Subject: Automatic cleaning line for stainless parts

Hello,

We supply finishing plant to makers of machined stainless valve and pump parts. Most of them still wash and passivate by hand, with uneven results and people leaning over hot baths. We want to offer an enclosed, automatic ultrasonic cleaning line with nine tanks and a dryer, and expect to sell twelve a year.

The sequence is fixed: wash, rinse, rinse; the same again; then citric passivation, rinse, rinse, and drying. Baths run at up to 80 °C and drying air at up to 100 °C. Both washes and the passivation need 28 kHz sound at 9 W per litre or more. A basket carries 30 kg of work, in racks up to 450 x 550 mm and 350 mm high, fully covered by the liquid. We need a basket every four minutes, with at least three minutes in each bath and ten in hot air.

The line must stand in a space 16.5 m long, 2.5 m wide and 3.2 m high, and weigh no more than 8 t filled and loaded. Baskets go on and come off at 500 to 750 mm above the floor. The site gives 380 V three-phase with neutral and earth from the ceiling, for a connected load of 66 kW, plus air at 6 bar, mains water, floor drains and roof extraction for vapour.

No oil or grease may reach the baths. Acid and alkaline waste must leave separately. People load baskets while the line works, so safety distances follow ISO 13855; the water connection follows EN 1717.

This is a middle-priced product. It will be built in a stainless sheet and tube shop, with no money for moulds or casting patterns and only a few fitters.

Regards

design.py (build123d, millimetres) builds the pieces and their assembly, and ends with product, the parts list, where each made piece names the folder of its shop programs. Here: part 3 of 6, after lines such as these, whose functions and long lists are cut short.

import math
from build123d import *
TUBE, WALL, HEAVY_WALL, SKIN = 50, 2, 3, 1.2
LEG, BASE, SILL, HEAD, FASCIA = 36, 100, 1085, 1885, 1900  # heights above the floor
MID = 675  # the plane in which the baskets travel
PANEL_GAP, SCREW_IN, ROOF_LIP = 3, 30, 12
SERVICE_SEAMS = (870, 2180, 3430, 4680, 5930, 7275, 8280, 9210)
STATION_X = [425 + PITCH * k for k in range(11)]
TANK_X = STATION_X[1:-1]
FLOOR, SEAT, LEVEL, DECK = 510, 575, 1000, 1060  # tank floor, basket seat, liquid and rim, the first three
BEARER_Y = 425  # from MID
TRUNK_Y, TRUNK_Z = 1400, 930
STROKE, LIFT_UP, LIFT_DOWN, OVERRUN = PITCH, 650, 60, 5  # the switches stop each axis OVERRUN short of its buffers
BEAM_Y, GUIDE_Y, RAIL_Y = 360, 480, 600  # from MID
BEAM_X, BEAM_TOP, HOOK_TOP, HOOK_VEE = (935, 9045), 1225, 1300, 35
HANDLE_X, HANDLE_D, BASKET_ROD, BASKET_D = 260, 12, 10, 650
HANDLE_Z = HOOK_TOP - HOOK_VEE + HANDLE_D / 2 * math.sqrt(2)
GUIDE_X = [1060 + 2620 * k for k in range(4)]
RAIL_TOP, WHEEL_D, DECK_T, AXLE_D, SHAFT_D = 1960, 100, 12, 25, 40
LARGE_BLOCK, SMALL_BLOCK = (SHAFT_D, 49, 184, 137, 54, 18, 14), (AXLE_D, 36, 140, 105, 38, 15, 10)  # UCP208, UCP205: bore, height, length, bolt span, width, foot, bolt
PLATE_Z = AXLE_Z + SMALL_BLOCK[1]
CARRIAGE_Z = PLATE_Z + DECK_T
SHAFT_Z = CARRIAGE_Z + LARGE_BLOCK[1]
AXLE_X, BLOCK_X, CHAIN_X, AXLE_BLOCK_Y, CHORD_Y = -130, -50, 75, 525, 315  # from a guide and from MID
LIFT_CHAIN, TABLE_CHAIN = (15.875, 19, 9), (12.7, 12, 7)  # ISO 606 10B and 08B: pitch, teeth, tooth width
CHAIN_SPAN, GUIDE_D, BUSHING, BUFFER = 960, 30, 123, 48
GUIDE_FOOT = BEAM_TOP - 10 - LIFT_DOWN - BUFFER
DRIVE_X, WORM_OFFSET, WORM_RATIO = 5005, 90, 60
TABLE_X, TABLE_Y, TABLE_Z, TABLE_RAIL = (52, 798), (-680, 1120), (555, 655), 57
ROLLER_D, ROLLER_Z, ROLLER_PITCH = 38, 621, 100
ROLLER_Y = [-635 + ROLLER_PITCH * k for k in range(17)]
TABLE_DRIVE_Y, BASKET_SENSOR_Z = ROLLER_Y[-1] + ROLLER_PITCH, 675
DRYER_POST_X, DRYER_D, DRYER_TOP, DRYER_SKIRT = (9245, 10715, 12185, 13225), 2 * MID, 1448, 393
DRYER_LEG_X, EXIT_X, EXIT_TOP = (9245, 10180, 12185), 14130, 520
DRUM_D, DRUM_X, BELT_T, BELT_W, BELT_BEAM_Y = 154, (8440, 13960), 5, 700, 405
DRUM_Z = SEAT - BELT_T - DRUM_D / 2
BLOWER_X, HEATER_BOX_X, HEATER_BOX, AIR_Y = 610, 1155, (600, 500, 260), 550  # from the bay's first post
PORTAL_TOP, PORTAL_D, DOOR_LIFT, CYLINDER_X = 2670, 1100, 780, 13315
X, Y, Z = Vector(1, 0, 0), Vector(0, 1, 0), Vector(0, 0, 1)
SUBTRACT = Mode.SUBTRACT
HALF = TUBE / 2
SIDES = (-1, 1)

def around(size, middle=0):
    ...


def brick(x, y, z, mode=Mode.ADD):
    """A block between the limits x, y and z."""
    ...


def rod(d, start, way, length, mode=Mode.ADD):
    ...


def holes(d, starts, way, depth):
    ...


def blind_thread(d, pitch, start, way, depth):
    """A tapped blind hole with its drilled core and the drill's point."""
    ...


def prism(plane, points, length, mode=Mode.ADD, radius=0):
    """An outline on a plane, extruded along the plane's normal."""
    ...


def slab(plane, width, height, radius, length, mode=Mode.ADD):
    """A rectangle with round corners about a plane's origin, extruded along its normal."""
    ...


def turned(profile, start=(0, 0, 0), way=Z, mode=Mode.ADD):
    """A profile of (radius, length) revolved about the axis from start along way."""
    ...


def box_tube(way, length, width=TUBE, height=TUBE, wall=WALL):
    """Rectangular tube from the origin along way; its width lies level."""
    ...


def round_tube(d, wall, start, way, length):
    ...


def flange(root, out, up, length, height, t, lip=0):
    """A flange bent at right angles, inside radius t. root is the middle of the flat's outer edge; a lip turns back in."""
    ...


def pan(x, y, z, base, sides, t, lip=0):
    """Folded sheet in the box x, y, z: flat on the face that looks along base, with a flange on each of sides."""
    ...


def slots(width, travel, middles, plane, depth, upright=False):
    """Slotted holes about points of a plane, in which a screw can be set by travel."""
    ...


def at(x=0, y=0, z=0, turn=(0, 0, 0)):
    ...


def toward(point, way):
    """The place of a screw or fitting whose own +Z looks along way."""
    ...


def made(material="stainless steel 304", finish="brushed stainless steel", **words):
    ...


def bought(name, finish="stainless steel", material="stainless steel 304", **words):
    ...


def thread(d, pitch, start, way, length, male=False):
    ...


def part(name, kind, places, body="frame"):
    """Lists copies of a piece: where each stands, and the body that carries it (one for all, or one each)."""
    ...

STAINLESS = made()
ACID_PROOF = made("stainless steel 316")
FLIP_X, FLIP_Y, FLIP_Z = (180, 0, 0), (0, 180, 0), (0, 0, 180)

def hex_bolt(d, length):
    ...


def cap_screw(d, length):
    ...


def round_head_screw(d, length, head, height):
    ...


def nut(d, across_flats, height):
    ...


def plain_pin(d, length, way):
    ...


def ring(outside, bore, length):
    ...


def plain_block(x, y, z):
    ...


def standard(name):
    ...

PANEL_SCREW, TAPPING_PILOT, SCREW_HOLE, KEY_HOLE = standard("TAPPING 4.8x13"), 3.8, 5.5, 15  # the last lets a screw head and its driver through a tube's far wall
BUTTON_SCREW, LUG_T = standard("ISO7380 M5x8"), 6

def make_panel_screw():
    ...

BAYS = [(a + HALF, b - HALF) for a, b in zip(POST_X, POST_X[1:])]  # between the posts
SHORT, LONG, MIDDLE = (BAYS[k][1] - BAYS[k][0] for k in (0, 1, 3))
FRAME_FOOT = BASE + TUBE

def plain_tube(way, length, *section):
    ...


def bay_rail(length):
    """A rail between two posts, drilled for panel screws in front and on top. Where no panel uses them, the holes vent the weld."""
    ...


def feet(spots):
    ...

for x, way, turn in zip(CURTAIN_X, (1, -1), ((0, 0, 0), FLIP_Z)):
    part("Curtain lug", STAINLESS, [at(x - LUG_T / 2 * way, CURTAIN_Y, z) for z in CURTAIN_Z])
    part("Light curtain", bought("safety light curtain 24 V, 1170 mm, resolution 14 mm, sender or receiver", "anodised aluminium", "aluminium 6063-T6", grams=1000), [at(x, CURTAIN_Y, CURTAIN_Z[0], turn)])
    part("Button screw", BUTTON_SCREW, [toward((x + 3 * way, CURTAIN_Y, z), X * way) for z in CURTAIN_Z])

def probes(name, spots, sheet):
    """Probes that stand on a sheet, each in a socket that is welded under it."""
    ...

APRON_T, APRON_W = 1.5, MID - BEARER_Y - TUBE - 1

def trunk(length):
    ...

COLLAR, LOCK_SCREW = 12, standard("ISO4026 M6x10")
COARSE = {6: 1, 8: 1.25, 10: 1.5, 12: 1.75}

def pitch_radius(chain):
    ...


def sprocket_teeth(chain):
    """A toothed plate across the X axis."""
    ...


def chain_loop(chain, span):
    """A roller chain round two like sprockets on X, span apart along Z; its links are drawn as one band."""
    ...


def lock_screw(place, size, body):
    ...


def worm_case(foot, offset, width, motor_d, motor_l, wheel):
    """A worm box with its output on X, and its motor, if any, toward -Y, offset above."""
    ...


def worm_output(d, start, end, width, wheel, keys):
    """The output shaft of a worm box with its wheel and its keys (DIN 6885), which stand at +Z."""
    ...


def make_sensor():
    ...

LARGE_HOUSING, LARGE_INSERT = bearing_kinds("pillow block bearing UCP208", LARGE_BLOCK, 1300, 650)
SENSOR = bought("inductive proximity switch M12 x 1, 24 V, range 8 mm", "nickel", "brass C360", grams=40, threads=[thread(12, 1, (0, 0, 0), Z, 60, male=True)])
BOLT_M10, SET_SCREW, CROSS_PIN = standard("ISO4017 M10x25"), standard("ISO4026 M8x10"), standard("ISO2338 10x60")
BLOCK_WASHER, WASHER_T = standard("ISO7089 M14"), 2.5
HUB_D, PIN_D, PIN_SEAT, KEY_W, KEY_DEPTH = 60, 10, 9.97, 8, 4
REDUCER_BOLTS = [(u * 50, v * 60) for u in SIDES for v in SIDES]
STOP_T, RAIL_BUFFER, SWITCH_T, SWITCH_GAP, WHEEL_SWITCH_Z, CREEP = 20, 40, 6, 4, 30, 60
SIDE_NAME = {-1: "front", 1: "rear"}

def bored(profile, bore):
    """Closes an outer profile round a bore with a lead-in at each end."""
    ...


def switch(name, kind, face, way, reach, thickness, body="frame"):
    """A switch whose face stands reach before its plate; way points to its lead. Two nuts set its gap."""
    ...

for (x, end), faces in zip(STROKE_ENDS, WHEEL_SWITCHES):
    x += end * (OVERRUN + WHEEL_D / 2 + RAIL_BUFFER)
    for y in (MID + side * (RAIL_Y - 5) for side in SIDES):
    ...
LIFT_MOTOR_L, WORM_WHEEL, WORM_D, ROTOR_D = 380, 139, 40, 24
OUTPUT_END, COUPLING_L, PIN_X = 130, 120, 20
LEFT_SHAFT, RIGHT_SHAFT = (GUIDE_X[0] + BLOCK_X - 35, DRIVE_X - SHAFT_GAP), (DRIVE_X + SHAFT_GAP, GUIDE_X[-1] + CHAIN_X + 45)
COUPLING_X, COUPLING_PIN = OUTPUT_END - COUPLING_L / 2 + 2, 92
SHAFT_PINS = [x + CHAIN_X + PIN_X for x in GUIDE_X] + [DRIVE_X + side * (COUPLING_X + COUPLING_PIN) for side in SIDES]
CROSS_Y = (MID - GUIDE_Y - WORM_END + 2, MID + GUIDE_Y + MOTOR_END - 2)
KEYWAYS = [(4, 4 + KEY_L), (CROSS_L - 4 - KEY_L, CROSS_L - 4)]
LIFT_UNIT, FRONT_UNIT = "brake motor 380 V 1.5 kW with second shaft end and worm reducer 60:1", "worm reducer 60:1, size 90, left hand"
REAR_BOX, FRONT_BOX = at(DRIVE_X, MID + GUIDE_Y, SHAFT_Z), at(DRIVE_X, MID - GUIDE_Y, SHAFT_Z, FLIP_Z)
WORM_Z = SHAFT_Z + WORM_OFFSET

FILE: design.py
part("Front output", bought(FRONT_UNIT, "steel", "steel C45", grams=5500), [FRONT_BOX], "front shaft")
part("Cross shaft", made("steel C45", "zinc steel"), [at(DRIVE_X, CROSS_Y[0], WORM_Z, (0, 0, 90))], "lift rotor")
part("Key", bought("parallel key DIN 6885 A 8 x 7 x 30", "steel", "steel C45"), [at(DRIVE_X, CROSS_Y[0] + sum(span) / 2, WORM_Z + ROTOR_D / 2 - KEY_DEPTH, (0, 0, 90)) for span in KEYWAYS], "lift rotor")
for y in (CROSS_Y[0] - 1, CROSS_Y[1] + 1):
    part("Sleeve coupling", bought("rigid keyed coupling 24 mm, zinc-plated", "zinc steel", "steel C45", threads=[thread(8, 1.25, (side * 20, 0, 25), -Z, 9.7) for side in SIDES]), [at(DRIVE_X, y, WORM_Z, (0, 0, 90))], "lift rotor")
    part("Set screw", SET_SCREW, [at(DRIVE_X, y + side * 20, WORM_Z + 25) for side in SIDES], "lift rotor")
for side, name in SIDE_NAME.items():
    y, body = MID + side * GUIDE_Y, f"{name} shaft"
    part("Axle bolt", BOLT_M10, [toward((DRIVE_X + u, y + v, CARRIAGE_Z - TUBE - 10), -Z) for u, v in REDUCER_BOLTS], "carriage")
    part("Left line shaft", STAINLESS, [at(LEFT_SHAFT[0], y, SHAFT_Z)], body)
    part("Right line shaft", STAINLESS, [at(RIGHT_SHAFT[0], y, SHAFT_Z)], body)
    part("Shaft coupling", made("steel C45", "zinc steel"), [Plane((DRIVE_X + u * COUPLING_X, y, SHAFT_Z), x_dir=Z, z_dir=X * u).location for u in SIDES], body)
    part("Lift sprocket", bought("stainless sprocket 10B, 19 teeth, bore 40"), [at(x + CHAIN_X, y, SHAFT_Z) for x in GUIDE_X], body)
    part("Cross pin", CROSS_PIN, [toward((x, y - HUB_D / 2, SHAFT_Z), Y) for x in SHAFT_PINS], body)
    for x in GUIDE_X:
        part("Block housing", LARGE_HOUSING, [at(x + BLOCK_X, y, SHAFT_Z)], "carriage")
        part("Block insert", LARGE_INSERT, [at(x + BLOCK_X, y, SHAFT_Z)], body)
        lock_screw(at(x + BLOCK_X, y, SHAFT_Z), LARGE_BLOCK, body)
        washers = [at(x + BLOCK_X, y + u * LARGE_BLOCK[3] / 2, CARRIAGE_Z + LARGE_BLOCK[5]) for u in SIDES]
        part("Block washer", BLOCK_WASHER, washers, "carriage")
        part("Block bolt", standard("ISO4017 M14x35"), [washer * at(z=WASHER_T) for washer in washers], "carriage")


# ---------------------------------------------------------------- lift posts, beams and hooks

IDLER_Z, IDLER_HALF, IDLER_LUG_T, CHAIN_TAKE_UP = SHAFT_Z - CHAIN_SPAN, 10, 8, (-12, 3)
BRACKET_X, BRACKET_HALF = (-19, CHAIN_X - IDLER_HALF), 67  # the idler bracket, from its guide
SOCKET_D, SOCKET_H, SOCKET_FLOOR, SOCKET_BORE, GUIDE_WASHER_T = 70, 33, 6, GUIDE_D - 0.03, 5
GUIDE_L, GUIDE_CHAMFER = PLATE_Z - SOCKET_FLOOR - GUIDE_FOOT, 0.5
BRACKET_W, BUSHING_SCREWS, CLAMP_SCREWS = 90, [(u * 24.5, v * 17.5) for u in SIDES for v in SIDES], around(36, CHAIN_X)
ANCHOR_T, ANCHOR_H, CLAMP_Z, CLAMP_W, CLAMP_GAP, CHAIN_PIN_SEAT, CHAIN_PIN_HOLE = 6, 120, 90, 56, 15, 4.97, 5.1
CHAIN_R, CHAIN_PINS = pitch_radius(LIFT_CHAIN) + CLAMP_GAP / 2, (-LIFT_CHAIN[0], LIFT_CHAIN[0])
SWITCH_H, STATION_SWITCH_H, SWITCH_FOOT, FLAG_T = 170, 55, 54, 3
SWITCH_BASE_Z = (PLATE_Z, GUIDE_FOOT - SWITCH_T)  # under the guide plate, and on the idler bracket's edge


def make_guide_shaft():
    with BuildPart() as shaft:
        rod(GUIDE_D, (0, 0, 0), Z, GUIDE_L)
        chamfer(shaft.faces().sort_by(Axis.Z)[-1].edges(), GUIDE_CHAMFER)
        blind_thread(12, COARSE[12], (0, 0, 0), Z, 26)
        blind_thread(12, COARSE[12], (0, 0, GUIDE_L), -Z, 26)
    return shaft.part


def socket_profile():
    return [(SOCKET_D / 2 - 1, 0), (SOCKET_D / 2, 1), (SOCKET_D / 2, SOCKET_H - 1), (SOCKET_D / 2 - 1, SOCKET_H)]


def make_guide_socket():
    """Holds a guide square and takes its moment. It is set to the beam's bushing, shimmed plumb, and then clamped to the guide plate by the guide's bolt."""
    floor, r = SOCKET_H - SOCKET_FLOOR, SOCKET_BORE / 2
    with BuildPart() as socket:
        turned([*socket_profile(), (6.5, SOCKET_H), (6.5, floor), (r, floor), (r, 0.5), (r + 0.5, 0)])
    return socket.part


def make_guide_washer():
    return ring(35, 13, GUIDE_WASHER_T)


def make_guide_bolt():
    return hex_bolt(12, 45)


def make_idler_bracket():
    with BuildPart() as bracket:
        brick(BRACKET_X, around(2 * BRACKET_HALF), (-DECK_T, 0))
        holes(13, [(0, 0, 0)], -Z, DECK_T)
    return bracket.part


def make_idler_lug():
    """The idler slides down its slot to take up the chain."""
    axis, (low, high) = IDLER_Z - GUIDE_FOOT, CHAIN_TAKE_UP
    with BuildPart() as lug:
        brick((-IDLER_LUG_T, 0), around(TUBE), (0, axis + 22))
        slots(13, high - low, [(0, axis + (low + high) / 2)], Plane.YZ, -IDLER_LUG_T, upright=True)
    return lug.part


def make_idler_nut():
    return nut(12, 18, 6)


def make_chain_guard():
    """Covers a front chain's outer run and its nip; it is welded in when the guide is set, and leaves the idler's bolt free."""
    with BuildPart() as guard:
        pan((CHAIN_X - 20, CHAIN_X + 25), (0, 35), (0, PLATE_Z - GUIDE_FOOT), -Y, (-X, X), APRON_T)
    return guard.part


def make_idler():
    with BuildPart() as idler:
        sprocket_teeth(LIFT_CHAIN)
        rod(44, (-6, 0, 0), X, 12)
        holes(24.1, [(-10, 0, 0)], X, 20)
    return idler.part


def make_idler_hub():
    with BuildPart() as hub:
        turned([(6.25, -IDLER_HALF), (14, -IDLER_HALF), (14, -6.1), (12, -6.1), (12, 6.1), (14, 6.1), (14, 8), (6.25, 8)], way=X)
    return hub.part


def make_lift_chain():
    """The rollers are left out of its straight runs, where the clamp's pins stand between them."""
    with BuildPart() as loop:
        add(chain_loop(LIFT_CHAIN, CHAIN_SPAN))
        brick(around(LIFT_CHAIN[2] + 0.2), around(2 * CHAIN_R), (0, CHAIN_SPAN), SUBTRACT)
    return loop.part


def make_guide_buffer():
    return ring(44, GUIDE_D - 1, BUFFER)


def make_top_buffer():
    return ring(44, GUIDE_D - 1, BUFFER - SOCKET_H)


def make_linear_bushing():
    """Its two liners take the beam's tilt, 57 N m, as 630 N each, and run without grease over the baths."""
    with BuildPart() as bushing:
        with BuildSketch():
            Circle(37)
            Rectangle(74, 51, mode=Mode.INTERSECT)
        extrude(amount=10)
        rod(45, (0, 0, 0), Z, BUSHING)
        holes(GUIDE_D + 0.1, [(0, 0, 0)], Z, BUSHING)
        holes(6.6, [(*spot, 0) for spot in BUSHING_SCREWS], Z, 10)
    return bushing.part


def make_beam_bracket():
    reach = GUIDE_Y - BEAM_Y - 20
    with BuildPart() as bracket:
        brick(around(BRACKET_W), (-BRACKET_W / 2, reach), (-10, 0))
        holes(GUIDE_D + 3, [(0, 0, 0)], -Z, 10)
        holes(6, [(*spot, 0) for spot in BUSHING_SCREWS], -Z, 10)
    return bracket.part


def make_chain_anchor():
    end, face = CHAIN_X + CLAMP_W / 2, Plane.XZ.offset(-ANCHOR_T / 2)
    with BuildPart() as anchor:
        prism(face, [(-10, 0), (42, 0), (42, CLAMP_Z - 25), (end, CLAMP_Z - 25), (end, ANCHOR_H), (12, ANCHOR_H)], ANCHOR_T)
        slots(9, 16, [(x, CLAMP_Z) for x in CLAMP_SCREWS], face, ANCHOR_T, upright=True)  # one pitch, to level the beam
    return anchor.part


def clamp_plate(screw_hole, pin_hole):
    with BuildPart() as plate:
        slab(Plane.XZ.offset(-ANCHOR_T / 2), CLAMP_W, 50, 3, ANCHOR_T)
        holes(screw_hole, [(x - CHAIN_X, -ANCHOR_T / 2, 0) for x in CLAMP_SCREWS], Y, ANCHOR_T)
        holes(pin_hole, [(0, -ANCHOR_T / 2, z) for z in CHAIN_PINS], Y, ANCHOR_T)
    return plate.part


def make_chain_clamp():
    """Its two hardened pins pass between the chain's rollers into the backer, and carry the beam in double shear; its screws draw it onto two spacers."""
    return clamp_plate(8, CHAIN_PIN_SEAT)


def make_clamp_backer():
    return clamp_plate(8.5, CHAIN_PIN_HOLE)


def make_clamp_spacer():
    return ring(15, 8.4, CLAMP_GAP)


def make_chain_pin():
    return plain_pin(5, 26, Z)


def make_idler_bolt():
    return hex_bolt(12, 35)


def make_switch_bracket():
    with BuildPart() as bracket:
        with BuildSketch(Plane.XZ):
            with BuildLine():
                outer = FilletPolyline((0, SWITCH_H + 20), (0, 0), (SWITCH_FOOT, 0), radius=3 * SWITCH_T)
                inner = FilletPolyline((SWITCH_T, SWITCH_H + 20), (SWITCH_T, SWITCH_T), (SWITCH_FOOT, SWITCH_T), radius=2 * SWITCH_T)
                for end in (0, 1):
                    Line(outer @ end, inner @ end)
            make_face()
        extrude(amount=20, both=True)
        holes(12.5, [(0, 0, z) for z in (STATION_SWITCH_H, SWITCH_H)], X, SWITCH_T)
    return bracket.part


def make_switch_flag():
    """Passes two switches at each end of the lift: the first starts the creep, the second stops the beams, and both stay covered."""
    top, low = SWITCH_BASE_Z[0] - STATION_SWITCH_H, SWITCH_BASE_Z[1] + STATION_SWITCH_H
    return plain_block((-FLAG_T, 0), around(40), (low + LIFT_DOWN - OVERRUN - BEAM_TOP, top - LIFT_UP + OVERRUN - BEAM_TOP))


def make_bushing_screw():
    return cap_screw(6, 20)


def make_clamp_screw():
    return cap_screw(8, 35)

def make_lift_beam():
    return plain_tube(X, (BEAM_X[1] - BEAM_X[0]) / 2, 40, 60, HEAVY_WALL)


def make_hook():
    top = HOOK_TOP - BEAM_TOP
    with BuildPart() as hook:
        prism(Plane.XZ.offset(-2.5), [(-24, 0), (24, 0), (13, 20), (46, top), (HOOK_VEE, top), (0, top - HOOK_VEE), (-HOOK_VEE, top), (-46, top), (-13, 20)], 5)
    return hook.part


IDLER = bought("stainless idler sprocket 10B, 19 teeth, with sealed ball bearing")
for side, name in SIDE_NAME.items():
    y, beam = MID + side * GUIDE_Y, f"{name} beam"
    part("Lift beam", STAINLESS, [at(x, MID + side * BEAM_Y, BEAM_TOP - 30) for x in (BEAM_X[0], sum(BEAM_X) / 2)], beam)
    part("Hook", made("stainless steel 316", "polished stainless steel"), [at(x + u * HANDLE_X, MID + side * BEAM_Y, BEAM_TOP) for x in STATION_X[1:] for u in SIDES], beam)
    for k, x in enumerate(GUIDE_X, 1):
        part("Guide shaft", made("hardened shaft steel", "hard chrome"), [at(x, y, GUIDE_FOOT)], "carriage")
        part("Guide socket", STAINLESS, [at(x, y, PLATE_Z - SOCKET_H)], "carriage")
        part("Guide washer", bought("heavy washer DIN 6340, 13 x 35 x 5"), [at(x, y, CARRIAGE_Z)], "carriage")
        part("Guide bolt", standard("ISO4017 M12x45"), [at(x, y, CARRIAGE_Z + GUIDE_WASHER_T)], "carriage")
        part("Top buffer", bought("rubber buffer sleeve 29 x 44 x 15", "black rubber", "rubber EPDM"), [at(x, y, PLATE_Z - BUFFER)], "carriage")
        part("Guide buffer", bought("rubber buffer sleeve 29 x 44 x 48", "black rubber", "rubber EPDM"), [at(x, y, GUIDE_FOOT)], "carriage")
        part("Idler bracket", STAINLESS, [at(x, y, GUIDE_FOOT)], "carriage")
        part("Idler lug", STAINLESS, [at(x + BRACKET_X[1], y, GUIDE_FOOT)], "carriage")
        part("Idler nut", standard("ISO4035 M12"), [toward((x + BRACKET_X[1] - IDLER_LUG_T, y, IDLER_Z), -X)], "carriage")
        if side < 0:
            part("Chain guard", STAINLESS, [at(x, y - BRACKET_HALF, GUIDE_FOOT)], "carriage")
        part("Idler hub", IDLER, [at(x + CHAIN_X, y, IDLER_Z)], "carriage")
        part("Idler", IDLER, [at(x + CHAIN_X, y, IDLER_Z)], f"{name} idler {k}")
        part("Idler bolt", standard("ISO4017 M12x35"), [toward((x + CHAIN_X + 8, y, IDLER_Z), X), toward((x, y, GUIDE_FOOT - DECK_T), -Z)], "carriage")
        part("Lift chain", bought("stainless roller chain 10B-1, loop of 2222.5 mm with connecting link", grams=2100), [at(x + CHAIN_X, y, IDLER_Z)], "carriage")
        part("Beam bracket", STAINLESS, [at(x, y, BEAM_TOP, (0, 0, 90 + 90 * side))], beam)
        part("Linear bushing", bought("dry-running tandem linear bushing 30 with oval flange and self-aligning polymer liners", "anodised aluminium", "aluminium 6061-T6", grams=330), [at(x, y, BEAM_TOP)], beam)
        part("Bushing screw", standard("ISO4762 M6x20"), [at(x + u, y + v, BEAM_TOP + 10) for u, v in BUSHING_SCREWS], beam)
        backer = y - side * CHAIN_R  # its face toward the chain
        part("Chain anchor", STAINLESS, [at(x, backer - side * 1.5 * ANCHOR_T, BEAM_TOP)], beam)
        part("Clamp backer", STAINLESS, [at(x + CHAIN_X, backer - side * ANCHOR_T / 2, BEAM_TOP + CLAMP_Z)], beam)
        part("Chain clamp", STAINLESS, [at(x + CHAIN_X, backer + side * (CLAMP_GAP + ANCHOR_T / 2), BEAM_TOP + CLAMP_Z)], beam)
        part("Chain pin", bought("hardened dowel pin ISO 8734 5 x 26", material="stainless steel 420"),
             [toward((x + CHAIN_X, backer + side * (CLAMP_GAP + ANCHOR_T), BEAM_TOP + CLAMP_Z + z), -Y * side) for z in CHAIN_PINS], beam)
        part("Clamp spacer", bought("spacer sleeve 8.4 x 15 x 15"), [toward((x + u, backer, BEAM_TOP + CLAMP_Z), Y * side) for u in CLAMP_SCREWS], beam)
        part("Clamp screw", standard("ISO4762 M8x35"), [toward((x + u, backer - side * 2 * ANCHOR_T, BEAM_TOP + CLAMP_Z), -Y * side) for u in CLAMP_SCREWS], beam)
FLAG_X, FLAG_Y = GUIDE_X[1] - BRACKET_W / 2, MID + GUIDE_Y
LIFT_SWITCHES = [[(FLAG_X - FLAG_T - SWITCH_GAP, FLAG_Y, z + way * h) for h in (SWITCH_H, STATION_SWITCH_H)] for z, way in zip(SWITCH_BASE_Z, SIDES)]
SWITCH_BACKS = [GUIDE_X[1] + toe - SWITCH_FOOT for toe in (-SOCKET_D / 2 - 5, BRACKET_X[0])]
part("Switch flag", STAINLESS, [at(FLAG_X, FLAG_Y, BEAM_TOP)], "rear beam")
for faces, back, z, turn in zip(LIFT_SWITCHES, SWITCH_BACKS, SWITCH_BASE_Z, (FLIP_X, (0, 0, 0))):
    part("Switch bracket", STAINLESS, [at(back, FLAG_Y, z, turn)], "carriage")
    for face in faces:
        switch("Sensor", SENSOR, face, -X, face[0] - back - SWITCH_T, SWITCH_T, "carriage")


# ---------------------------------------------------------------- baskets: welded 316 rod, one in each tank

BASKET_BEND, RING_Z, SHOULDER = 20, 1030, 90  # the ring stays under the beams when a basket stands on the rollers
HOOP_Y = BASKET_D / 2 - 1.5 * BASKET_ROD
HOOP_TOP = HANDLE_Z - HANDLE_D / 2 - BASKET_ROD / 2
TRAY_T, TRAY_H, TRAY_W, HANDLE_L, COLLAR_GAP = 1.5, 50, 2 * HANDLE_X - BASKET_ROD, 2 * BEAM_Y + 50, 8


def hoop_path():
    """Centre line of an end hoop as (0, y, z)."""
    half = [(HOOP_Y, SEAT + 5), (HOOP_Y, RING_Z + 30), (HOOP_Y - SHOULDER, HOOP_TOP)]
    return [(0, -y, z - SEAT) for y, z in half] + [(0, y, z - SEAT) for y, z in reversed(half)]


def ring_path():
    x, y = HANDLE_X + BASKET_ROD, HOOP_Y + BASKET_BEND
    return [(0.25, -y, 0), (x, -y, 0), (x, y, 0), (-x, y, 0), (-x, -y, 0), (-0.25, -y, 0)]


def bent_rod(points):
    with BuildPart() as bent:
        with BuildLine() as path:
            FilletPolyline(*points, radius=BASKET_BEND)
        with BuildSketch(Plane(points[0], z_dir=Vector(points[1]) - Vector(points[0]))):
            Circle(BASKET_ROD / 2)
        sweep(path=path.line)
    return bent.part


def make_basket_hoop():
    return bent_rod(hoop_path())


def make_basket_ring():
    return bent_rod(ring_path())


def make_basket_tray():
    """The work stands on it in racks; its slots pass the sound and the liquid."""
    with BuildPart() as tray:
        pan(around(TRAY_W), around(BASKET_D), (0, TRAY_H), -Z, (-X, X, -Y, Y), TRAY_T)
        with BuildSketch():
            with GridLocations(16, 100, 30, 6):
                Rectangle(10, 86)
        extrude(amount=TRAY_T, mode=SUBTRACT)
    return tray.part


def make_basket_handle():
    with BuildPart() as handle:
        rod(HANDLE_D, (0, -HANDLE_L / 2, 0), Y, HANDLE_L)
    return handle.part


def make_tray_rod():
    return plain_pin(BASKET_ROD, TRAY_W - 4 * TRAY_T, X)


def collar_profile():
    return [(7.5, 0), (16, 8.5), (16, 18)]


def make_handle_collar():
    """Two cones face each other, and lead the rear hook in from 10 mm to either side."""
    with BuildPart() as collar:
        turned(bored(collar_profile(), HANDLE_D + 0.2))
    return collar.part


for k, x in enumerate(TANK_X, 1):
    body = f"basket {k}"
    part("Basket tray", ACID_PROOF, [at(x, MID, SEAT)], body)
    part("Basket ring", ACID_PROOF, [at(x, MID, RING_Z)], body)
    part("Basket hoop", ACID_PROOF, [at(x + u * HANDLE_X, MID, SEAT) for u in SIDES], body)
    part("Basket handle", ACID_PROOF, [at(x + u * HANDLE_X, MID, HANDLE_Z) for u in SIDES], body)
    part("Handle collar", ACID_PROOF, [toward((x + u * HANDLE_X, MID + BEAM_Y + v * COLLAR_GAP / 2, HANDLE_Z), Y * v) for u in SIDES for v in SIDES], body)
    part("Tray rod", ACID_PROOF, [at(x - TRAY_W / 2 + 2 * TRAY_T, MID + v * 100, SEAT + TRAY_T + BASKET_ROD / 2) for v in SIDES], body)


# ---------------------------------------------------------------- roller table

TABLE_MID, RAIL_T, NOSE_T = sum(TABLE_X) / 2, 3, 5
TABLE_HALF = (TABLE_X[1] - TABLE_X[0]) / 2
WEB_X = TABLE_HALF - SKIN - TABLE_RAIL  # the inner face of a rail, from the table's middle
RAIL_SPAN = (TABLE_Y[0] + SKIN + NOSE_T, TABLE_Y[1])
TABLE_BEARER_Y, TABLE_BOLT_X, COVER_SCREW_Y = (HALF, MID + BEARER_Y), WEB_X + 30, (-600, 200, 900)
NOSE_SCREWS = [(u * (TABLE_HALF - 22), sum(TABLE_Z) / 2 + v * 32) for u in SIDES for v in SIDES]
BUSH_D, JOURNAL, STUB_SEAT, PLUG_X = 40, 15, 13.97, WEB_X - 2.5
SPROCKET_LOCK, COLLAR_W = 10.6, 12  # its set screw, from the teeth
GUIDE_IN, GUIDE_SPAN = HANDLE_X + 12, (60, 300, MID + BASKET_D / 2)  # the basket guides: inner edge; start, end of the lead-in, end
BUSH_BORE, TABLE_CHAIN_X = JOURNAL + 0.15, WEB_X + 17
TABLE_MOTOR_W, TABLE_MOTOR_BOLTS = 100, [(u * 30, v * 16) for u in SIDES for v in SIDES]


def table_rail(driven):
    """A channel with its web toward the rollers. X points outward."""
    with BuildPart() as rail:
        pan((0, TABLE_RAIL - SKIN), RAIL_SPAN, around(TABLE_Z[1] - TABLE_Z[0]), -X, (-Z, Z), RAIL_T)
        up = 1 if driven else -1
        axis, foot = up * (ROLLER_Z - sum(TABLE_Z) / 2), (TABLE_Z[0] - TABLE_Z[1]) / 2 * up
        holes(BUSH_D, [(0, y, axis) for y in ROLLER_Y], X, RAIL_T)
        holes(9, [(TABLE_BOLT_X - WEB_X, y, foot) for y in TABLE_BEARER_Y], Z * up, RAIL_T)
        holes(SCREW_HOLE, [(TABLE_RAIL - 14, y, foot) for y in COVER_SCREW_Y], Z * up, RAIL_T)
        if driven:
            holes(22, [(0, TABLE_DRIVE_Y, axis)], X, RAIL_T)
            holes(6.6, [(0, TABLE_DRIVE_Y + u, axis + v) for u, v in TABLE_MOTOR_BOLTS], X, RAIL_T)
    return rail.part


def make_left_table_rail():
    return table_rail(False)


def make_right_table_rail():
    return table_rail(True)


def rail_cover(side):
    """Closes a rail from outside; three tabs under the rail take its screws."""
    with BuildPart() as cover:
        brick((0, -side * SKIN), RAIL_SPAN, (TABLE_Z[0] + SKIN, TABLE_Z[1]))
        for y in COVER_SCREW_Y:
            flange(Vector(0, y, TABLE_Z[0] + SKIN), -Z, -X * side, 40, 26, SKIN)
        holes(SCREW_HOLE, [(-side * (SKIN + 14), y, TABLE_Z[0]) for y in COVER_SCREW_Y], -Z, SKIN)
    return cover.part


def make_left_rail_cover():
    return rail_cover(-1)


def make_right_rail_cover():
    return rail_cover(1)


def make_table_tie():
    return plain_tube(X, 2 * WEB_X, 30, 30)


def make_basket_stop():
    with BuildPart() as stop:
        pan(around(2 * (TABLE_HALF - 10)), (0, 30), (0, 45), -Y, (Z,), RAIL_T)
        holes(20, [(0, 0, BASKET_SENSOR_Z - TABLE_Z[1])], Y, RAIL_T)  # the switch sees the tray through it
    return stop.part


def make_basket_guide():
    """Centres a basket within 7 mm, which the hooks' vees take up."""
    start, narrow, end = GUIDE_SPAN
    with BuildPart() as guide:
        prism(Plane.XY.offset(-RAIL_T / 2), [(WEB_X, start), (WEB_X + 30, start), (WEB_X + 30, end), (GUIDE_IN, end), (GUIDE_IN, narrow)], RAIL_T)
    return guide.part


def make_nose_plate():
    with BuildPart() as plate:
        brick(around(2 * TABLE_HALF), (0, NOSE_T), TABLE_Z)
        holes(5, [(x, 0, z) for x, z in NOSE_SCREWS], Y, NOSE_T)
    return plate.part


def make_nose_cover():
    with BuildPart() as cover:
        pan(around(2 * TABLE_HALF), (0, 24), (TABLE_Z[0], TABLE_Z[1] + 2 * SKIN), -Y, (Z,), SKIN)
        holes(SCREW_HOLE, [(x, 0, z) for x, z in NOSE_SCREWS], Y, SKIN)
    return cover.part


def make_table_bearer():
    with BuildPart() as bearer:
        box_tube(X, SHORT)
        for d, z in ((KEY_HOLE, -HALF), (9, HALF - WALL)):
            holes(d, [(TABLE_MID + side * TABLE_BOLT_X - BAYS[0][0], 0, z) for side in SIDES], Z, WALL)
    return bearer.part


def make_table_bolt():
    return cap_screw(8, 16)


def make_table_nut():
    return nut(8, 13, 6.8)


def make_load_bay_panel():
    with BuildPart() as panel:
        pan((BAYS[0][0], SERVICE_SEAMS[0] - 20), (1, 15), (FRAME_FOOT + 15, TABLE_Z[0] - TUBE), -Y, (-X, X, -Z, Z), SKIN)
    return panel.part


def make_roller_tube():
    with BuildPart() as tube:
        round_tube(ROLLER_D, 1.5, (2 - PLUG_X, 0, 0), X, 2 * PLUG_X - 4)
    return tube.part


def stub_profile():
    """(radius, length) from the plug's outer face."""
    plug = ROLLER_D / 2 - 1.55
    return [(plug - 0.5, -12), (plug, -11.5), (plug, 0), (JOURNAL / 2, 0), (JOURNAL / 2, 12), (STUB_SEAT / 2, 12), (STUB_SEAT / 2, 33.5), (STUB_SEAT / 2 - 0.5, 34)]


def make_roller_stub():
    with BuildPart() as stub:
        turned([(0, -12), *stub_profile(), (0, 34)])
    return stub.part


def bush_profile():
    return [(BUSH_D / 2 - 0.5, 0), (BUSH_D / 2 + 0.04, 1), (BUSH_D / 2 + 0.04, 5), (23, 5), (23, 10)]


def make_roller_bush():
    with BuildPart() as bush:
        turned(bored(bush_profile(), BUSH_BORE))
    return bush.part


def make_roller_collar():
    """Shuts in the left bush as the sprocket does the right one."""
    with BuildPart() as collar:
        round_tube(25, 5.5, (-COLLAR_W / 2, 0, 0), X, COLLAR_W)
        holes(6, [(0, 0, 0)], Z, 12.5)
    return collar.part


def table_sprocket(keyed):
    with BuildPart() as sprocket:
        sprocket_teeth(TABLE_CHAIN)
        rod(30, (-7.5, 0, 0), X, 22)
        holes(14, [(-10, 0, 0)], X, 30)
        holes(6, [(SPROCKET_LOCK, 0, 0)], Z, 15)
        if keyed:
            brick((-10, 20), around(5), (0, 10.2), SUBTRACT)
    return sprocket.part


def make_roller_sprocket():
    return table_sprocket(False)


def make_drive_sprocket():
    return table_sprocket(True)


def make_table_chain():
    return chain_loop(TABLE_CHAIN, TABLE_DRIVE_Y - ROLLER_Y[0])


def make_table_motor():
    with BuildPart() as case:
        worm_case(50, 40, TABLE_MOTOR_W, 96, 210, 56)
        holes(14.1, [(TABLE_MOTOR_W / 2, 0, 0)], -X, TABLE_MOTOR_W - 6)
        holes(6, [(TABLE_MOTOR_W / 2, v, u) for u, v in TABLE_MOTOR_BOLTS], -X, 12)
    return case.part


def make_table_output():
    end = TABLE_MOTOR_W / 2 + 32
    return worm_output(14, 8 - TABLE_MOTOR_W / 2, end, TABLE_MOTOR_W, 56, [((end - 22, end), 5)])


def make_table_motor_screw():
    return cap_screw(6, 12)


TABLE_UNIT = "motor 380 V 0.2 kW with worm reducer 40:1"
TABLE_MOTOR_AT = at(TABLE_MID + WEB_X - TABLE_MOTOR_W / 2, TABLE_DRIVE_Y, ROLLER_Z, (90, 0, 0))
DRIVE_SPROCKET_AT, SPROCKET_THREAD = at(TABLE_MID + TABLE_CHAIN_X, TABLE_DRIVE_Y, ROLLER_Z, (90, 0, 0)), [thread(6, 1, (SPROCKET_LOCK, 0, 15), -Z, 8)]
SPLASH_Y = MID + BEARER_Y + HALF
part("Table bearer", STAINLESS, [at(BAYS[0][0], y, TABLE_Z[0] - HALF) for y in TABLE_BEARER_Y])
part("Load bay panel", STAINLESS, [at()])
part("Left table rail", STAINLESS, [at(TABLE_MID - WEB_X, 0, sum(TABLE_Z) / 2, FLIP_Y)])
part("Right table rail", STAINLESS, [at(TABLE_MID + WEB_X, 0, sum(TABLE_Z) / 2)])
part("Left rail cover", STAINLESS, [at(TABLE_X[0])])
part("Right rail cover", STAINLESS, [at(TABLE_X[1])])
part("Table tie", STAINLESS, [at(TABLE_MID - WEB_X, y, TABLE_Z[0] + 22) for y in (-285, 215, 815)])
part("Basket stop", STAINLESS, [at(TABLE_MID, MID + BASKET_D / 2, TABLE_Z[1])])
part("Basket guide", STAINLESS, [at(TABLE_MID, 0, TABLE_Z[1] + RAIL_T / 2, turn) for turn in (FLIP_Y, (0, 0, 0))])
part("Nose plate", STAINLESS, [at(TABLE_MID, TABLE_Y[0] + SKIN)])
part("Nose cover", STAINLESS, [at(TABLE_MID, TABLE_Y[0])])
part("Button screw", BUTTON_SCREW, [toward((TABLE_MID + x, TABLE_Y[0], z), -Y) for x, z in NOSE_SCREWS])
RAIL_COVER_SCREWS = [(TABLE_MID + side * (TABLE_HALF - SKIN - 14), y) for side in SIDES for y in COVER_SCREW_Y]
part("Rail cover screw", standard("ISO7380 M5x10"), [toward((*spot, TABLE_Z[0] - SKIN), -Z) for spot in RAIL_COVER_SCREWS])
part("Rail cover nut", standard("ISO4032 M5"), [at(*spot, TABLE_Z[0] + RAIL_T) for spot in RAIL_COVER_SCREWS])
part("Table nut", standard("ISO4032 M8"), [at(TABLE_MID + side * TABLE_BOLT_X, y, TABLE_Z[0] + RAIL_T) for side in SIDES for y in TABLE_BEARER_Y])
part("Table bolt", standard("ISO4762 M8x16"), [toward((TABLE_MID + side * TABLE_BOLT_X, y, TABLE_Z[0] - WALL), -Z) for side in SIDES for y in TABLE_BEARER_Y])
for k, y in enumerate(ROLLER_Y, 1):
    part("Roller tube", made(finish="polished stainless steel"), [at(TABLE_MID, y, ROLLER_Z)], f"roller {k}")
    part("Roller stub", STAINLESS, [toward((TABLE_MID + side * PLUG_X, y, ROLLER_Z), X * side) for side in SIDES], f"roller {k}")
    part("Roller bush", made("acetal (POM)", "black plastic"), [toward((TABLE_MID + side * (WEB_X - 2), y, ROLLER_Z), X * side) for side in SIDES])
    sprocket, collar = (at(TABLE_MID + x, y, ROLLER_Z, FLIP_X) for x in (TABLE_CHAIN_X, -PLUG_X - 12 - COLLAR_W / 2))
    part("Roller sprocket", bought("sprocket 08B, 12 teeth, bore 14", threads=SPROCKET_THREAD), [sprocket], f"roller {k}")
    part("Roller collar", bought("shaft collar DIN 705 A 14", threads=[thread(6, 1, (0, 0, 12.5), -Z, 5.5)]), [collar], f"roller {k}")
    part("Lock screw", LOCK_SCREW, [place * at(x, 0, STUB_SEAT / 2 + 10) for place, x in ((sprocket, SPROCKET_LOCK), (collar, 0))], f"roller {k}")
part("Table chain", bought("stainless roller chain 08B-1, 280 links", grams=2500), [at(TABLE_MID + TABLE_CHAIN_X, TABLE_DRIVE_Y, ROLLER_Z, (90, 0, 0))])
part("Table motor", bought(TABLE_UNIT, "aluminium", "aluminium A380", grams=6500, threads=[thread(6, 1, (TABLE_MOTOR_W / 2, v, u), -X, 12) for u, v in TABLE_MOTOR_BOLTS]), [TABLE_MOTOR_AT])
part("Table output", bought(TABLE_UNIT, "steel", "steel C45", grams=500), [TABLE_MOTOR_AT], "table drive")
part("Drive sprocket", bought("sprocket 08B, 12 teeth, bore 14 with keyway", threads=SPROCKET_THREAD), [DRIVE_SPROCKET_AT], "table drive")
part("Lock screw", LOCK_SCREW, [DRIVE_SPROCKET_AT * at(SPROCKET_LOCK, 0, 20)], "table drive")
part("Table motor screw", standard("ISO4762 M6x12"), [toward((TABLE_MID + WEB_X + RAIL_T, TABLE_DRIVE_Y + u, ROLLER_Z + v), X) for u, v in TABLE_MOTOR_BOLTS])
BASKET_SENSOR, LIGHT_SWITCH = (STATION_X[0], SPLASH_Y - 45, BASKET_SENSOR_Z), {**SENSOR, "bought": "diffuse light switch M12 x 1, 24 V, range 200 mm"}
switch("Basket sensor", LIGHT_SWITCH, BASKET_SENSOR, Y, 45, APRON_T)


def make_rail_cover_screw():
    return round_head_screw(5, 10, 9.5, 2.75)


def make_rail_cover_nut():
    return nut(5, 8, 4.7)


def make_basket_sensor():
    return make_sensor()


# ---------------------------------------------------------------- dryer: frame, liner, insulation and skins

DRYER_BAYS = list(zip(DRYER_POST_X, DRYER_POST_X[1:]))
HOT_BAY, LAST_BAY = (b - a for a, b in DRYER_BAYS[1:])
DRYER_SIDES = (HALF, DRYER_D - HALF)
DRYER_IN, LINER_T, DRYER_ROOF_T, ROOF_WOOL = DRYER_D - 2 * TUBE, 1, 2, 40
DRYER_ROWS = (DRYER_SKIRT - HALF, DRYER_TOP - HALF)
DRYER_SEAM = DRYER_SKIRT - 40
DUCT_D, AIR_PORTS, AIR_PROBE = 154, (BLOWER_X, HEATER_BOX_X), (200, 1180)  # the probe hangs behind the baskets
GATE_PROBE = (LAST_BAY - 150, MID)  # looks down on the handles of a basket before the door
DRYER_HANDLE_X, DRYER_HANDLE_Z = DRYER_POST_X[2] + 165, (430, 920)
BLOWER_SCREWS = [(u * 130, v * 140) for u in SIDES for v in SIDES]  # clear of its casing, for a straight driver
ROOF_Z = DRYER_TOP + DRYER_ROOF_T
BOX_PORT_Z, HEATER_SCREWS = 140, [(u * 75, v * 75) for u in SIDES for v in SIDES]


def bay_screws(bay):
    return HALF + SCREW_IN, bay - HALF - SCREW_IN


def make_dryer_post():
    return plain_tube(Z, DRYER_TOP - BASE)


def make_exit_post():
    return plain_tube(Z, EXIT_TOP - BASE)


def make_hot_bay_rail():
    return bay_rail(HOT_BAY - TUBE)


def make_last_bay_rail():
    return bay_rail(LAST_BAY - TUBE)


def make_dryer_tie():
    return plain_tube(Y, DRYER_IN)


def dryer_sheet(x, y, z, ports=(), probe=None):
    with BuildPart() as sheet:
        brick(x, y, z)
        holes(DUCT_D, [(u, AIR_Y, z[0]) for u in ports], Z, z[1] - z[0])
        if probe:
            holes(26, [(*probe, z[0])], Z, z[1] - z[0])
    return sheet.part


def dryer_panel(bay):
    with BuildPart() as panel:
        brick(around(bay - PANEL_GAP), around(SKIN), (DRYER_SEAM + PANEL_GAP, DRYER_TOP))
        holes(SCREW_HOLE, [(x - bay / 2, -SKIN, z) for x in bay_screws(bay) for z in DRYER_ROWS], Y, 2 * SKIN)
    return panel.part


def dryer_roof(bay, hot):
    with BuildPart() as roof:
        brick((PANEL_GAP / 2, bay - (PANEL_GAP / 2 if hot else HALF + 1)), (-SKIN, DRYER_D + SKIN), (0, DRYER_ROOF_T))
        holes(SCREW_HOLE, [(x, y, 0) for x in bay_screws(bay) for y in DRYER_SIDES], Z, DRYER_ROOF_T)
        holes(10.5, [(*(AIR_PROBE if hot else GATE_PROBE), 0)], Z, DRYER_ROOF_T)
        if hot:
            holes(DUCT_D - 4, [(x, AIR_Y, 0) for x in AIR_PORTS], Z, DRYER_ROOF_T)
            holes(TAPPING_PILOT, [(BLOWER_X + u, AIR_Y + v, 0) for u, v in BLOWER_SCREWS], Z, DRYER_ROOF_T)
    return roof.part


def make_hot_bay_panel():
    return dryer_panel(HOT_BAY)


def make_last_bay_panel():
    return dryer_panel(LAST_BAY)


def make_hot_bay_roof():
    return dryer_roof(HOT_BAY, True)


def make_last_bay_roof():
    return dryer_roof(LAST_BAY, False)


def make_dryer_skirt():
    return dryer_sheet((0, (DRYER_POST_X[-1] - DRYER_POST_X[0]) / 2), around(SKIN), (BASE, DRYER_SEAM))


def make_exit_skirt():
    return dryer_sheet((0, EXIT_X + HALF - DRYER_POST_X[-1]), around(SKIN), (BASE, EXIT_TOP))


def make_exit_end_skirt():
    return dryer_sheet((0, SKIN), (0, DRYER_D), (BASE, EXIT_TOP))


LINER_L = (DRYER_POST_X[-1] - DRYER_POST_X[0] + TUBE) / 2
CEILING_Z = DRYER_TOP - TUBE - LINER_T


def make_tunnel_floor():
    return dryer_sheet((0, LINER_L), (TUBE, DRYER_D - TUBE), (0, LINER_T))


def make_tunnel_wall():
    return dryer_sheet((0, LINER_L), around(LINER_T), (DRYER_SKIRT + LINER_T, CEILING_Z))


def make_hot_bay_ceiling():
    return dryer_sheet((0, HOT_BAY), (TUBE, DRYER_D - TUBE), (0, LINER_T), AIR_PORTS, AIR_PROBE)


def make_last_bay_ceiling():
    return dryer_sheet((0, LAST_BAY), (TUBE, DRYER_D - TUBE), (0, LINER_T), probe=GATE_PROBE)


def wall_wool(bay):
    return dryer_sheet((HALF, bay - HALF), around(TUBE), (DRYER_SKIRT, DRYER_TOP - TUBE))


def make_hot_bay_wall_wool():
    return wall_wool(HOT_BAY)


def make_last_bay_wall_wool():
    return wall_wool(LAST_BAY)


def make_hot_bay_roof_wool():
    return dryer_sheet((HALF, HOT_BAY - HALF), (TUBE, DRYER_D - TUBE), (0, ROOF_WOOL), AIR_PORTS, AIR_PROBE)


def make_last_bay_roof_wool():
    return dryer_sheet((HALF, LAST_BAY - HALF), (TUBE, DRYER_D - TUBE), (0, ROOF_WOOL), probe=GATE_PROBE)


def make_air_duct():
    with BuildPart() as duct:
        round_tube(DUCT_D, 2, (0, 0, 0), Z, TUBE + LINER_T)
    return duct.part


def make_heater_box():
    with BuildPart() as box:
        pan(around(HEATER_BOX[0] - 4), around(HEATER_BOX[1]), (0, HEATER_BOX[2]), Z, (-Y, Y), 2)
    return box.part


def make_heater_box_end():
    with BuildPart() as end:
        brick((0, 2), around(HEATER_BOX[1]), (0, HEATER_BOX[2]))
        holes(160, [(0, 0, BOX_PORT_Z)], X, 2)
        holes(TAPPING_PILOT, [(0, u, BOX_PORT_Z + v) for u, v in HEATER_SCREWS], X, 2)
    return end.part


def make_heater_box_wool():
    """Five boards that line a heater box, drawn as one."""
    length, width, height = HEATER_BOX[0] - 4, HEATER_BOX[1] - 8, HEATER_BOX[2] - 4
    with BuildPart() as lining:
        brick(around(length), around(width), (0, height))
        brick(around(length - 50), around(width - 50), (0, height - 25), SUBTRACT)
        brick(around(length), around(170), around(170, BOX_PORT_Z), SUBTRACT)
    return lining.part


def make_heater_box_lid():
    with BuildPart() as lid:
        pan(around(HEATER_BOX[0] + 40), around(HEATER_BOX[1] + 40), (0, 25), -Z, (-X, X, -Y, Y), SKIN)
    return lid.part


def make_air_heater():
    with BuildPart() as heater:
        slab(Plane.XY, 190, 190, 10, 6)
        rod(120, (0, 0, 6), Z, 50)
        for spot in PolarLocations(50, 6):
            rod(30, spot.position, -Z, 480)
        holes(SCREW_HOLE, [(*spot, 0) for spot in HEATER_SCREWS], Z, 6)
    return heater.part


def make_blower():
    """Draws from the tunnel through its foot, and a tenth of fresh air through a damper; it blows into the heater box.

    As much moist air leaves through the strip curtain, under the third stack."""
    mouth = HEATER_BOX_X - HEATER_BOX[0] / 2 - BLOWER_X
    with BuildPart() as blower:
        turned([(0, -230), (105, -230), (125, -210), (125, mouth - 25), (90, mouth), (0, mouth)], (0, 0, BOX_PORT_Z), X)
        rod(170, (0, 0, 0), Z, BOX_PORT_Z)
        slab(Plane.XY, 290, 310, 10, 6)
        rod(70, (0, 0, BOX_PORT_Z), Y, 170)  # fresh air
        holes(62, [(0, 0, BOX_PORT_Z)], Y, 170)
        holes(DUCT_D - 4, [(0, 0, 0)], Z, BOX_PORT_Z)
        holes(160, [(mouth, 0, BOX_PORT_Z)], -X, mouth + 90)
        holes(SCREW_HOLE, [(*spot, 0) for spot in BLOWER_SCREWS], Z, 6)
    return blower.part


def clip_rail(width):
    with BuildPart() as rail:
        brick((0, 8), around(width), (-30, 0))
        brick((3, 5), around(width), (-30, -3), SUBTRACT)
    return rail.part


def strip_curtain(width, bottom):
    with BuildPart() as curtain:
        brick((3, 5), around(width), (bottom, -3))
        for k in range(-3, 4):
            brick((3, 5), around(2, k * width / 8), (bottom, -40), SUBTRACT)
    return curtain.part


def make_strip_rail():
    return clip_rail(DRYER_IN - 10)


def make_strip_curtain():
    """Keeps the hot air in at the tunnel's mouth; a basket pushes through it."""
    return strip_curtain(DRYER_IN - 10, SEAT + 10 - DRYER_TOP + TUBE)


def make_basket_probe():
    with BuildPart() as probe:
        turned([(0, -56), (4, -56), (4, -14), (5, -14), (5, 0), (12, 0), (12, 22), (0, 22)])
    return probe.part


def make_dryer_handle():
    with BuildPart() as handle:
        rod(14, (-90, -45, 0), X, 180)
        for x in around(140):
            rod(12, (x, 0, 0), -Y, 45)
    return handle.part


def make_dryer_trunk():
    return trunk(1000)


def make_dryer_screw():
    return make_panel_screw()


WOOL = dict(finish="#c9b56a felt", material="mineral wool")
part("Dryer post", STAINLESS, [at(x, y, BASE) for x in DRYER_POST_X for y in DRYER_SIDES])
part("Exit post", STAINLESS, [at(EXIT_X, y, BASE) for y in DRYER_SIDES])
part("Exit rail", STAINLESS, [at(DRYER_POST_X[-1] + HALF, y, z - HALF, FLIP_X) for y in DRYER_SIDES for z in (FRAME_FOOT, DRYER_SKIRT + LINER_T)])
DRYER_LEGS = [(x, y) for x in (*DRYER_LEG_X, EXIT_X) for y in DRYER_SIDES]
part("Leg", STAINLESS, [at(x, y, LEG) for x, y in DRYER_LEGS])
feet(DRYER_LEGS)
part("Dryer tie", STAINLESS, [at(x, TUBE, z) for x in DRYER_POST_X for z in DRYER_ROWS] + [at(x, TUBE, DRYER_ROWS[0] + LINER_T) for x in (2 * DRUM_X[1] - EXIT_X, EXIT_X)])
for left, right in DRYER_BAYS:
    bay, middle = right - left, (left + right) / 2
    name = "Hot bay" if bay == HOT_BAY else "Last bay"
    for z in (BASE + HALF, *DRYER_ROWS):
        part(f"{name} rail", STAINLESS, [at(left + HALF, HALF, z), at(right - HALF, DRYER_D - HALF, z, FLIP_Z)])
    part(f"{name} panel", STAINLESS, [at(middle, y) for y in (-SKIN / 2, DRYER_D + SKIN / 2)])
    part("Dryer trunk", STAINLESS, [at(left + 20, DRYER_D + SKIN + 50, TRUNK_Z)])
    part(f"{name} roof", STAINLESS, [at(left, 0, DRYER_TOP)])
    part(f"{name} ceiling", STAINLESS, [at(left, 0, CEILING_Z)])
    part(f"{name} wall wool", bought(f"mineral wool slab 50 mm, {bay - TUBE} x 1005", grams=round(5 * bay), **WOOL), [at(left, y) for y in DRYER_SIDES])
    part(f"{name} roof wool", bought(f"mineral wool slab {ROOF_WOOL} mm, {bay - TUBE} x 1250", grams=round(5 * bay), **WOOL), [at(left, 0, DRYER_TOP - TUBE)])
    for x in (left + u for u in bay_screws(bay)):
        part("Dryer screw", PANEL_SCREW, [toward((x, y, z), way) for y, way in ((-SKIN, -Y), (DRYER_D + SKIN, Y)) for z in DRYER_ROWS] + [at(x, y, ROOF_Z) for y in DRYER_SIDES])
    if bay == HOT_BAY:
        box = left + HEATER_BOX_X
        probes("Temperature probe", [(left + AIR_PROBE[0], AIR_PROBE[1], ROOF_Z)], DRYER_ROOF_T)
        part("Air duct", STAINLESS, [at(left + u, AIR_Y, CEILING_Z) for u in AIR_PORTS])
        part("Heater box", STAINLESS, [at(box, AIR_Y, ROOF_Z)])
        part("Heater box end", STAINLESS, [at(box + u, AIR_Y, ROOF_Z) for u in (-HEATER_BOX[0] / 2, HEATER_BOX[0] / 2 - 2)])
        part("Heater box wool", bought("foil-faced mineral wool boards 25 mm for a heater box", grams=1800, **WOOL), [at(box, AIR_Y, ROOF_Z)])
        part("Heater box lid", STAINLESS, [at(box, AIR_Y, ROOF_Z + HEATER_BOX[2])])
        part("Air heater", bought("flanged air heater 380 V 9 kW with thermostat and thermal cut-out", grams=7000), [at(box + HEATER_BOX[0] / 2, AIR_Y, ROOF_Z + BOX_PORT_Z, (0, 90, 0))])
        part("Blower", bought("hot-air blower 380 V 0.55 kW, 1000 m3/h", grams=18000), [at(left + BLOWER_X, AIR_Y, ROOF_Z)])
        part("Dryer screw", PANEL_SCREW, [at(left + BLOWER_X + u, AIR_Y + v, ROOF_Z + 6) for u, v in BLOWER_SCREWS]
             + [toward((box + HEATER_BOX[0] / 2 + 6, AIR_Y + u, ROOF_Z + BOX_PORT_Z + v), X) for u, v in HEATER_SCREWS])

for k in (0, 1):
    x = DRYER_POST_X[0] - HALF + k * LINER_L
    part("Tunnel floor", STAINLESS, [at(x, 0, DRYER_SKIRT)])
    part("Tunnel wall", STAINLESS, [at(x, y) for y in (TUBE + LINER_T / 2, DRYER_D - TUBE - LINER_T / 2)])
    part("Dryer skirt", STAINLESS, [at(DRYER_POST_X[0] + k * (LINER_L - HALF), y) for y in (-SKIN / 2, DRYER_D + SKIN / 2)])
part("Exit skirt", STAINLESS, [at(DRYER_POST_X[-1], y) for y in (-SKIN / 2, DRYER_D + SKIN / 2)])
part("Exit end skirt", STAINLESS, [at(EXIT_X + HALF)])
part("Dryer handle", bought("weld-on stainless bar handle 180"), [at(DRYER_HANDLE_X, -SKIN, z) for z in DRYER_HANDLE_Z])
probes("Basket probe", [(DRYER_POST_X[2] + GATE_PROBE[0], GATE_PROBE[1], ROOF_Z)], DRYER_ROOF_T)
STRIPS_AT = at(DRYER_POST_X[0] - 20, MID, DRYER_TOP - TUBE)
part("Strip rail", bought("weld-on clip rail for a strip curtain, 1240 mm"), [STRIPS_AT])
part("Strip curtain", bought("silicone strip curtain for 200 C, 1240 x 810", "grey rubber", "silicone"), [STRIPS_AT])


def make_exit_rail():
    return plain_tube(X, EXIT_X - DRYER_POST_X[-1] - TUBE)


# ---------------------------------------------------------------- dryer conveyor

ARM_X, TAKE_UP = DRUM_X[0] - 132, 40
BELT_BEAM_X, BELT_BEAM_Z = (DRUM_X[0] + 200, EXIT_X + 20), DRUM_Z - LARGE_BLOCK[1]
DRUM_L, DRUM_TUBE_D, DISC_T = BELT_W + 4, 140, 6
BELT_L = 2 * (DRUM_X[1] - DRUM_X[0]) + math.pi * (DRUM_D + BELT_T)  # with the take-up run back
DISC_Y = (DRUM_L - DISC_T) / 2
BED_X = [DRUM_X[0] + 240 + (DRUM_X[1] - DRUM_X[0] - 480) * k / 4 for k in range(5)]
RUNNER_L, RUNNER_Y, STRIP_W, STRIP_T, CAP_T, RETURN_BAR = BED_X[-1] - BED_X[0] + 200, 230, 50, 4, 2, 10
EXIT_STOP_X, EXIT_SWITCH_X, DOORWAY_SWITCH_X = DRUM_X[1] + 130, DRUM_X[1] - 60, CYLINDER_X + 5
HEAD_END = BELT_BEAM_Y + 95  # the head shaft's driven end, from MID
HEAD_PIN = HEAD_END + 2 + COUPLING_L / 2 - COUPLING_PIN
BELT_MOTOR_Y, BELT_MOTOR_W, BELT_MOTOR_FOOT, MOTOR_LUG = MID + HEAD_END + 4 + 113, 100, 87, 15
BELT_MOTOR_BOLTS = [(u * 32, v * 100) for u in SIDES for v in SIDES]
TAKE_UP_X, SOCKET_HOLE = DRUM_X[0] + LARGE_BLOCK[2] / 2, 32


def make_belt_beam():
    with BuildPart() as beam:
        box_tube(X, BELT_BEAM_X[1] - BELT_BEAM_X[0], TUBE, TUBE, HEAVY_WALL)
        for d, z in ((SOCKET_HOLE, -HALF), (15, HALF - HEAVY_WALL)):
            holes(d, [(DRUM_X[1] + side * LARGE_BLOCK[3] / 2 - BELT_BEAM_X[0], 0, z) for side in SIDES], Z, HEAVY_WALL)
    return beam.part


def make_take_up_arm():
    """A channel on the belt beam's end. The tail drum's bearing slides in its slots, to tension the belt."""
    with BuildPart() as arm:
        pan((0, BELT_BEAM_X[0] - ARM_X), around(TUBE), (-30, 0), Z, (-Y, Y), HEAVY_WALL)
        slots(15, TAKE_UP, [(DRUM_X[0] + side * LARGE_BLOCK[3] / 2 - TAKE_UP / 2 - ARM_X, 0) for side in SIDES], Plane.XY, -HEAVY_WALL)
    return arm.part


def make_nip_guard():
    """Closes the side of a drum, where the belt runs onto it, and guides the belt's edge."""
    with BuildPart() as guard:
        brick((BED_X[-1] + 20 - DRUM_X[1], DRUM_D / 2 + TAKE_UP), around(3), around(DRUM_D + 4 * BELT_T))
        slots(SHAFT_D + 6, TAKE_UP, [(TAKE_UP / 2, 0)], Plane.XZ.offset(-1.5), 3)
        brick(around(SHAFT_D + 6 + TAKE_UP, TAKE_UP / 2), around(3), (-DRUM_D, 0), SUBTRACT)
    return guard.part


def make_exit_stop():
    """Stops a basket that has passed the exit switch while its middle is still on the belt."""
    with BuildPart() as stop:
        pan((0, 30), around(2 * BELT_BEAM_Y + TUBE), (0, SEAT + TRAY_H - BELT_BEAM_Z), -X, (-Z, Z), 2)
    return stop.part


def make_bed_tie():
    return plain_tube(Y, 2 * BELT_BEAM_Y + TUBE, 40, 60, HEAVY_WALL)


def make_bed_runner():
    return plain_tube(X, RUNNER_L, 40, 60, HEAVY_WALL)
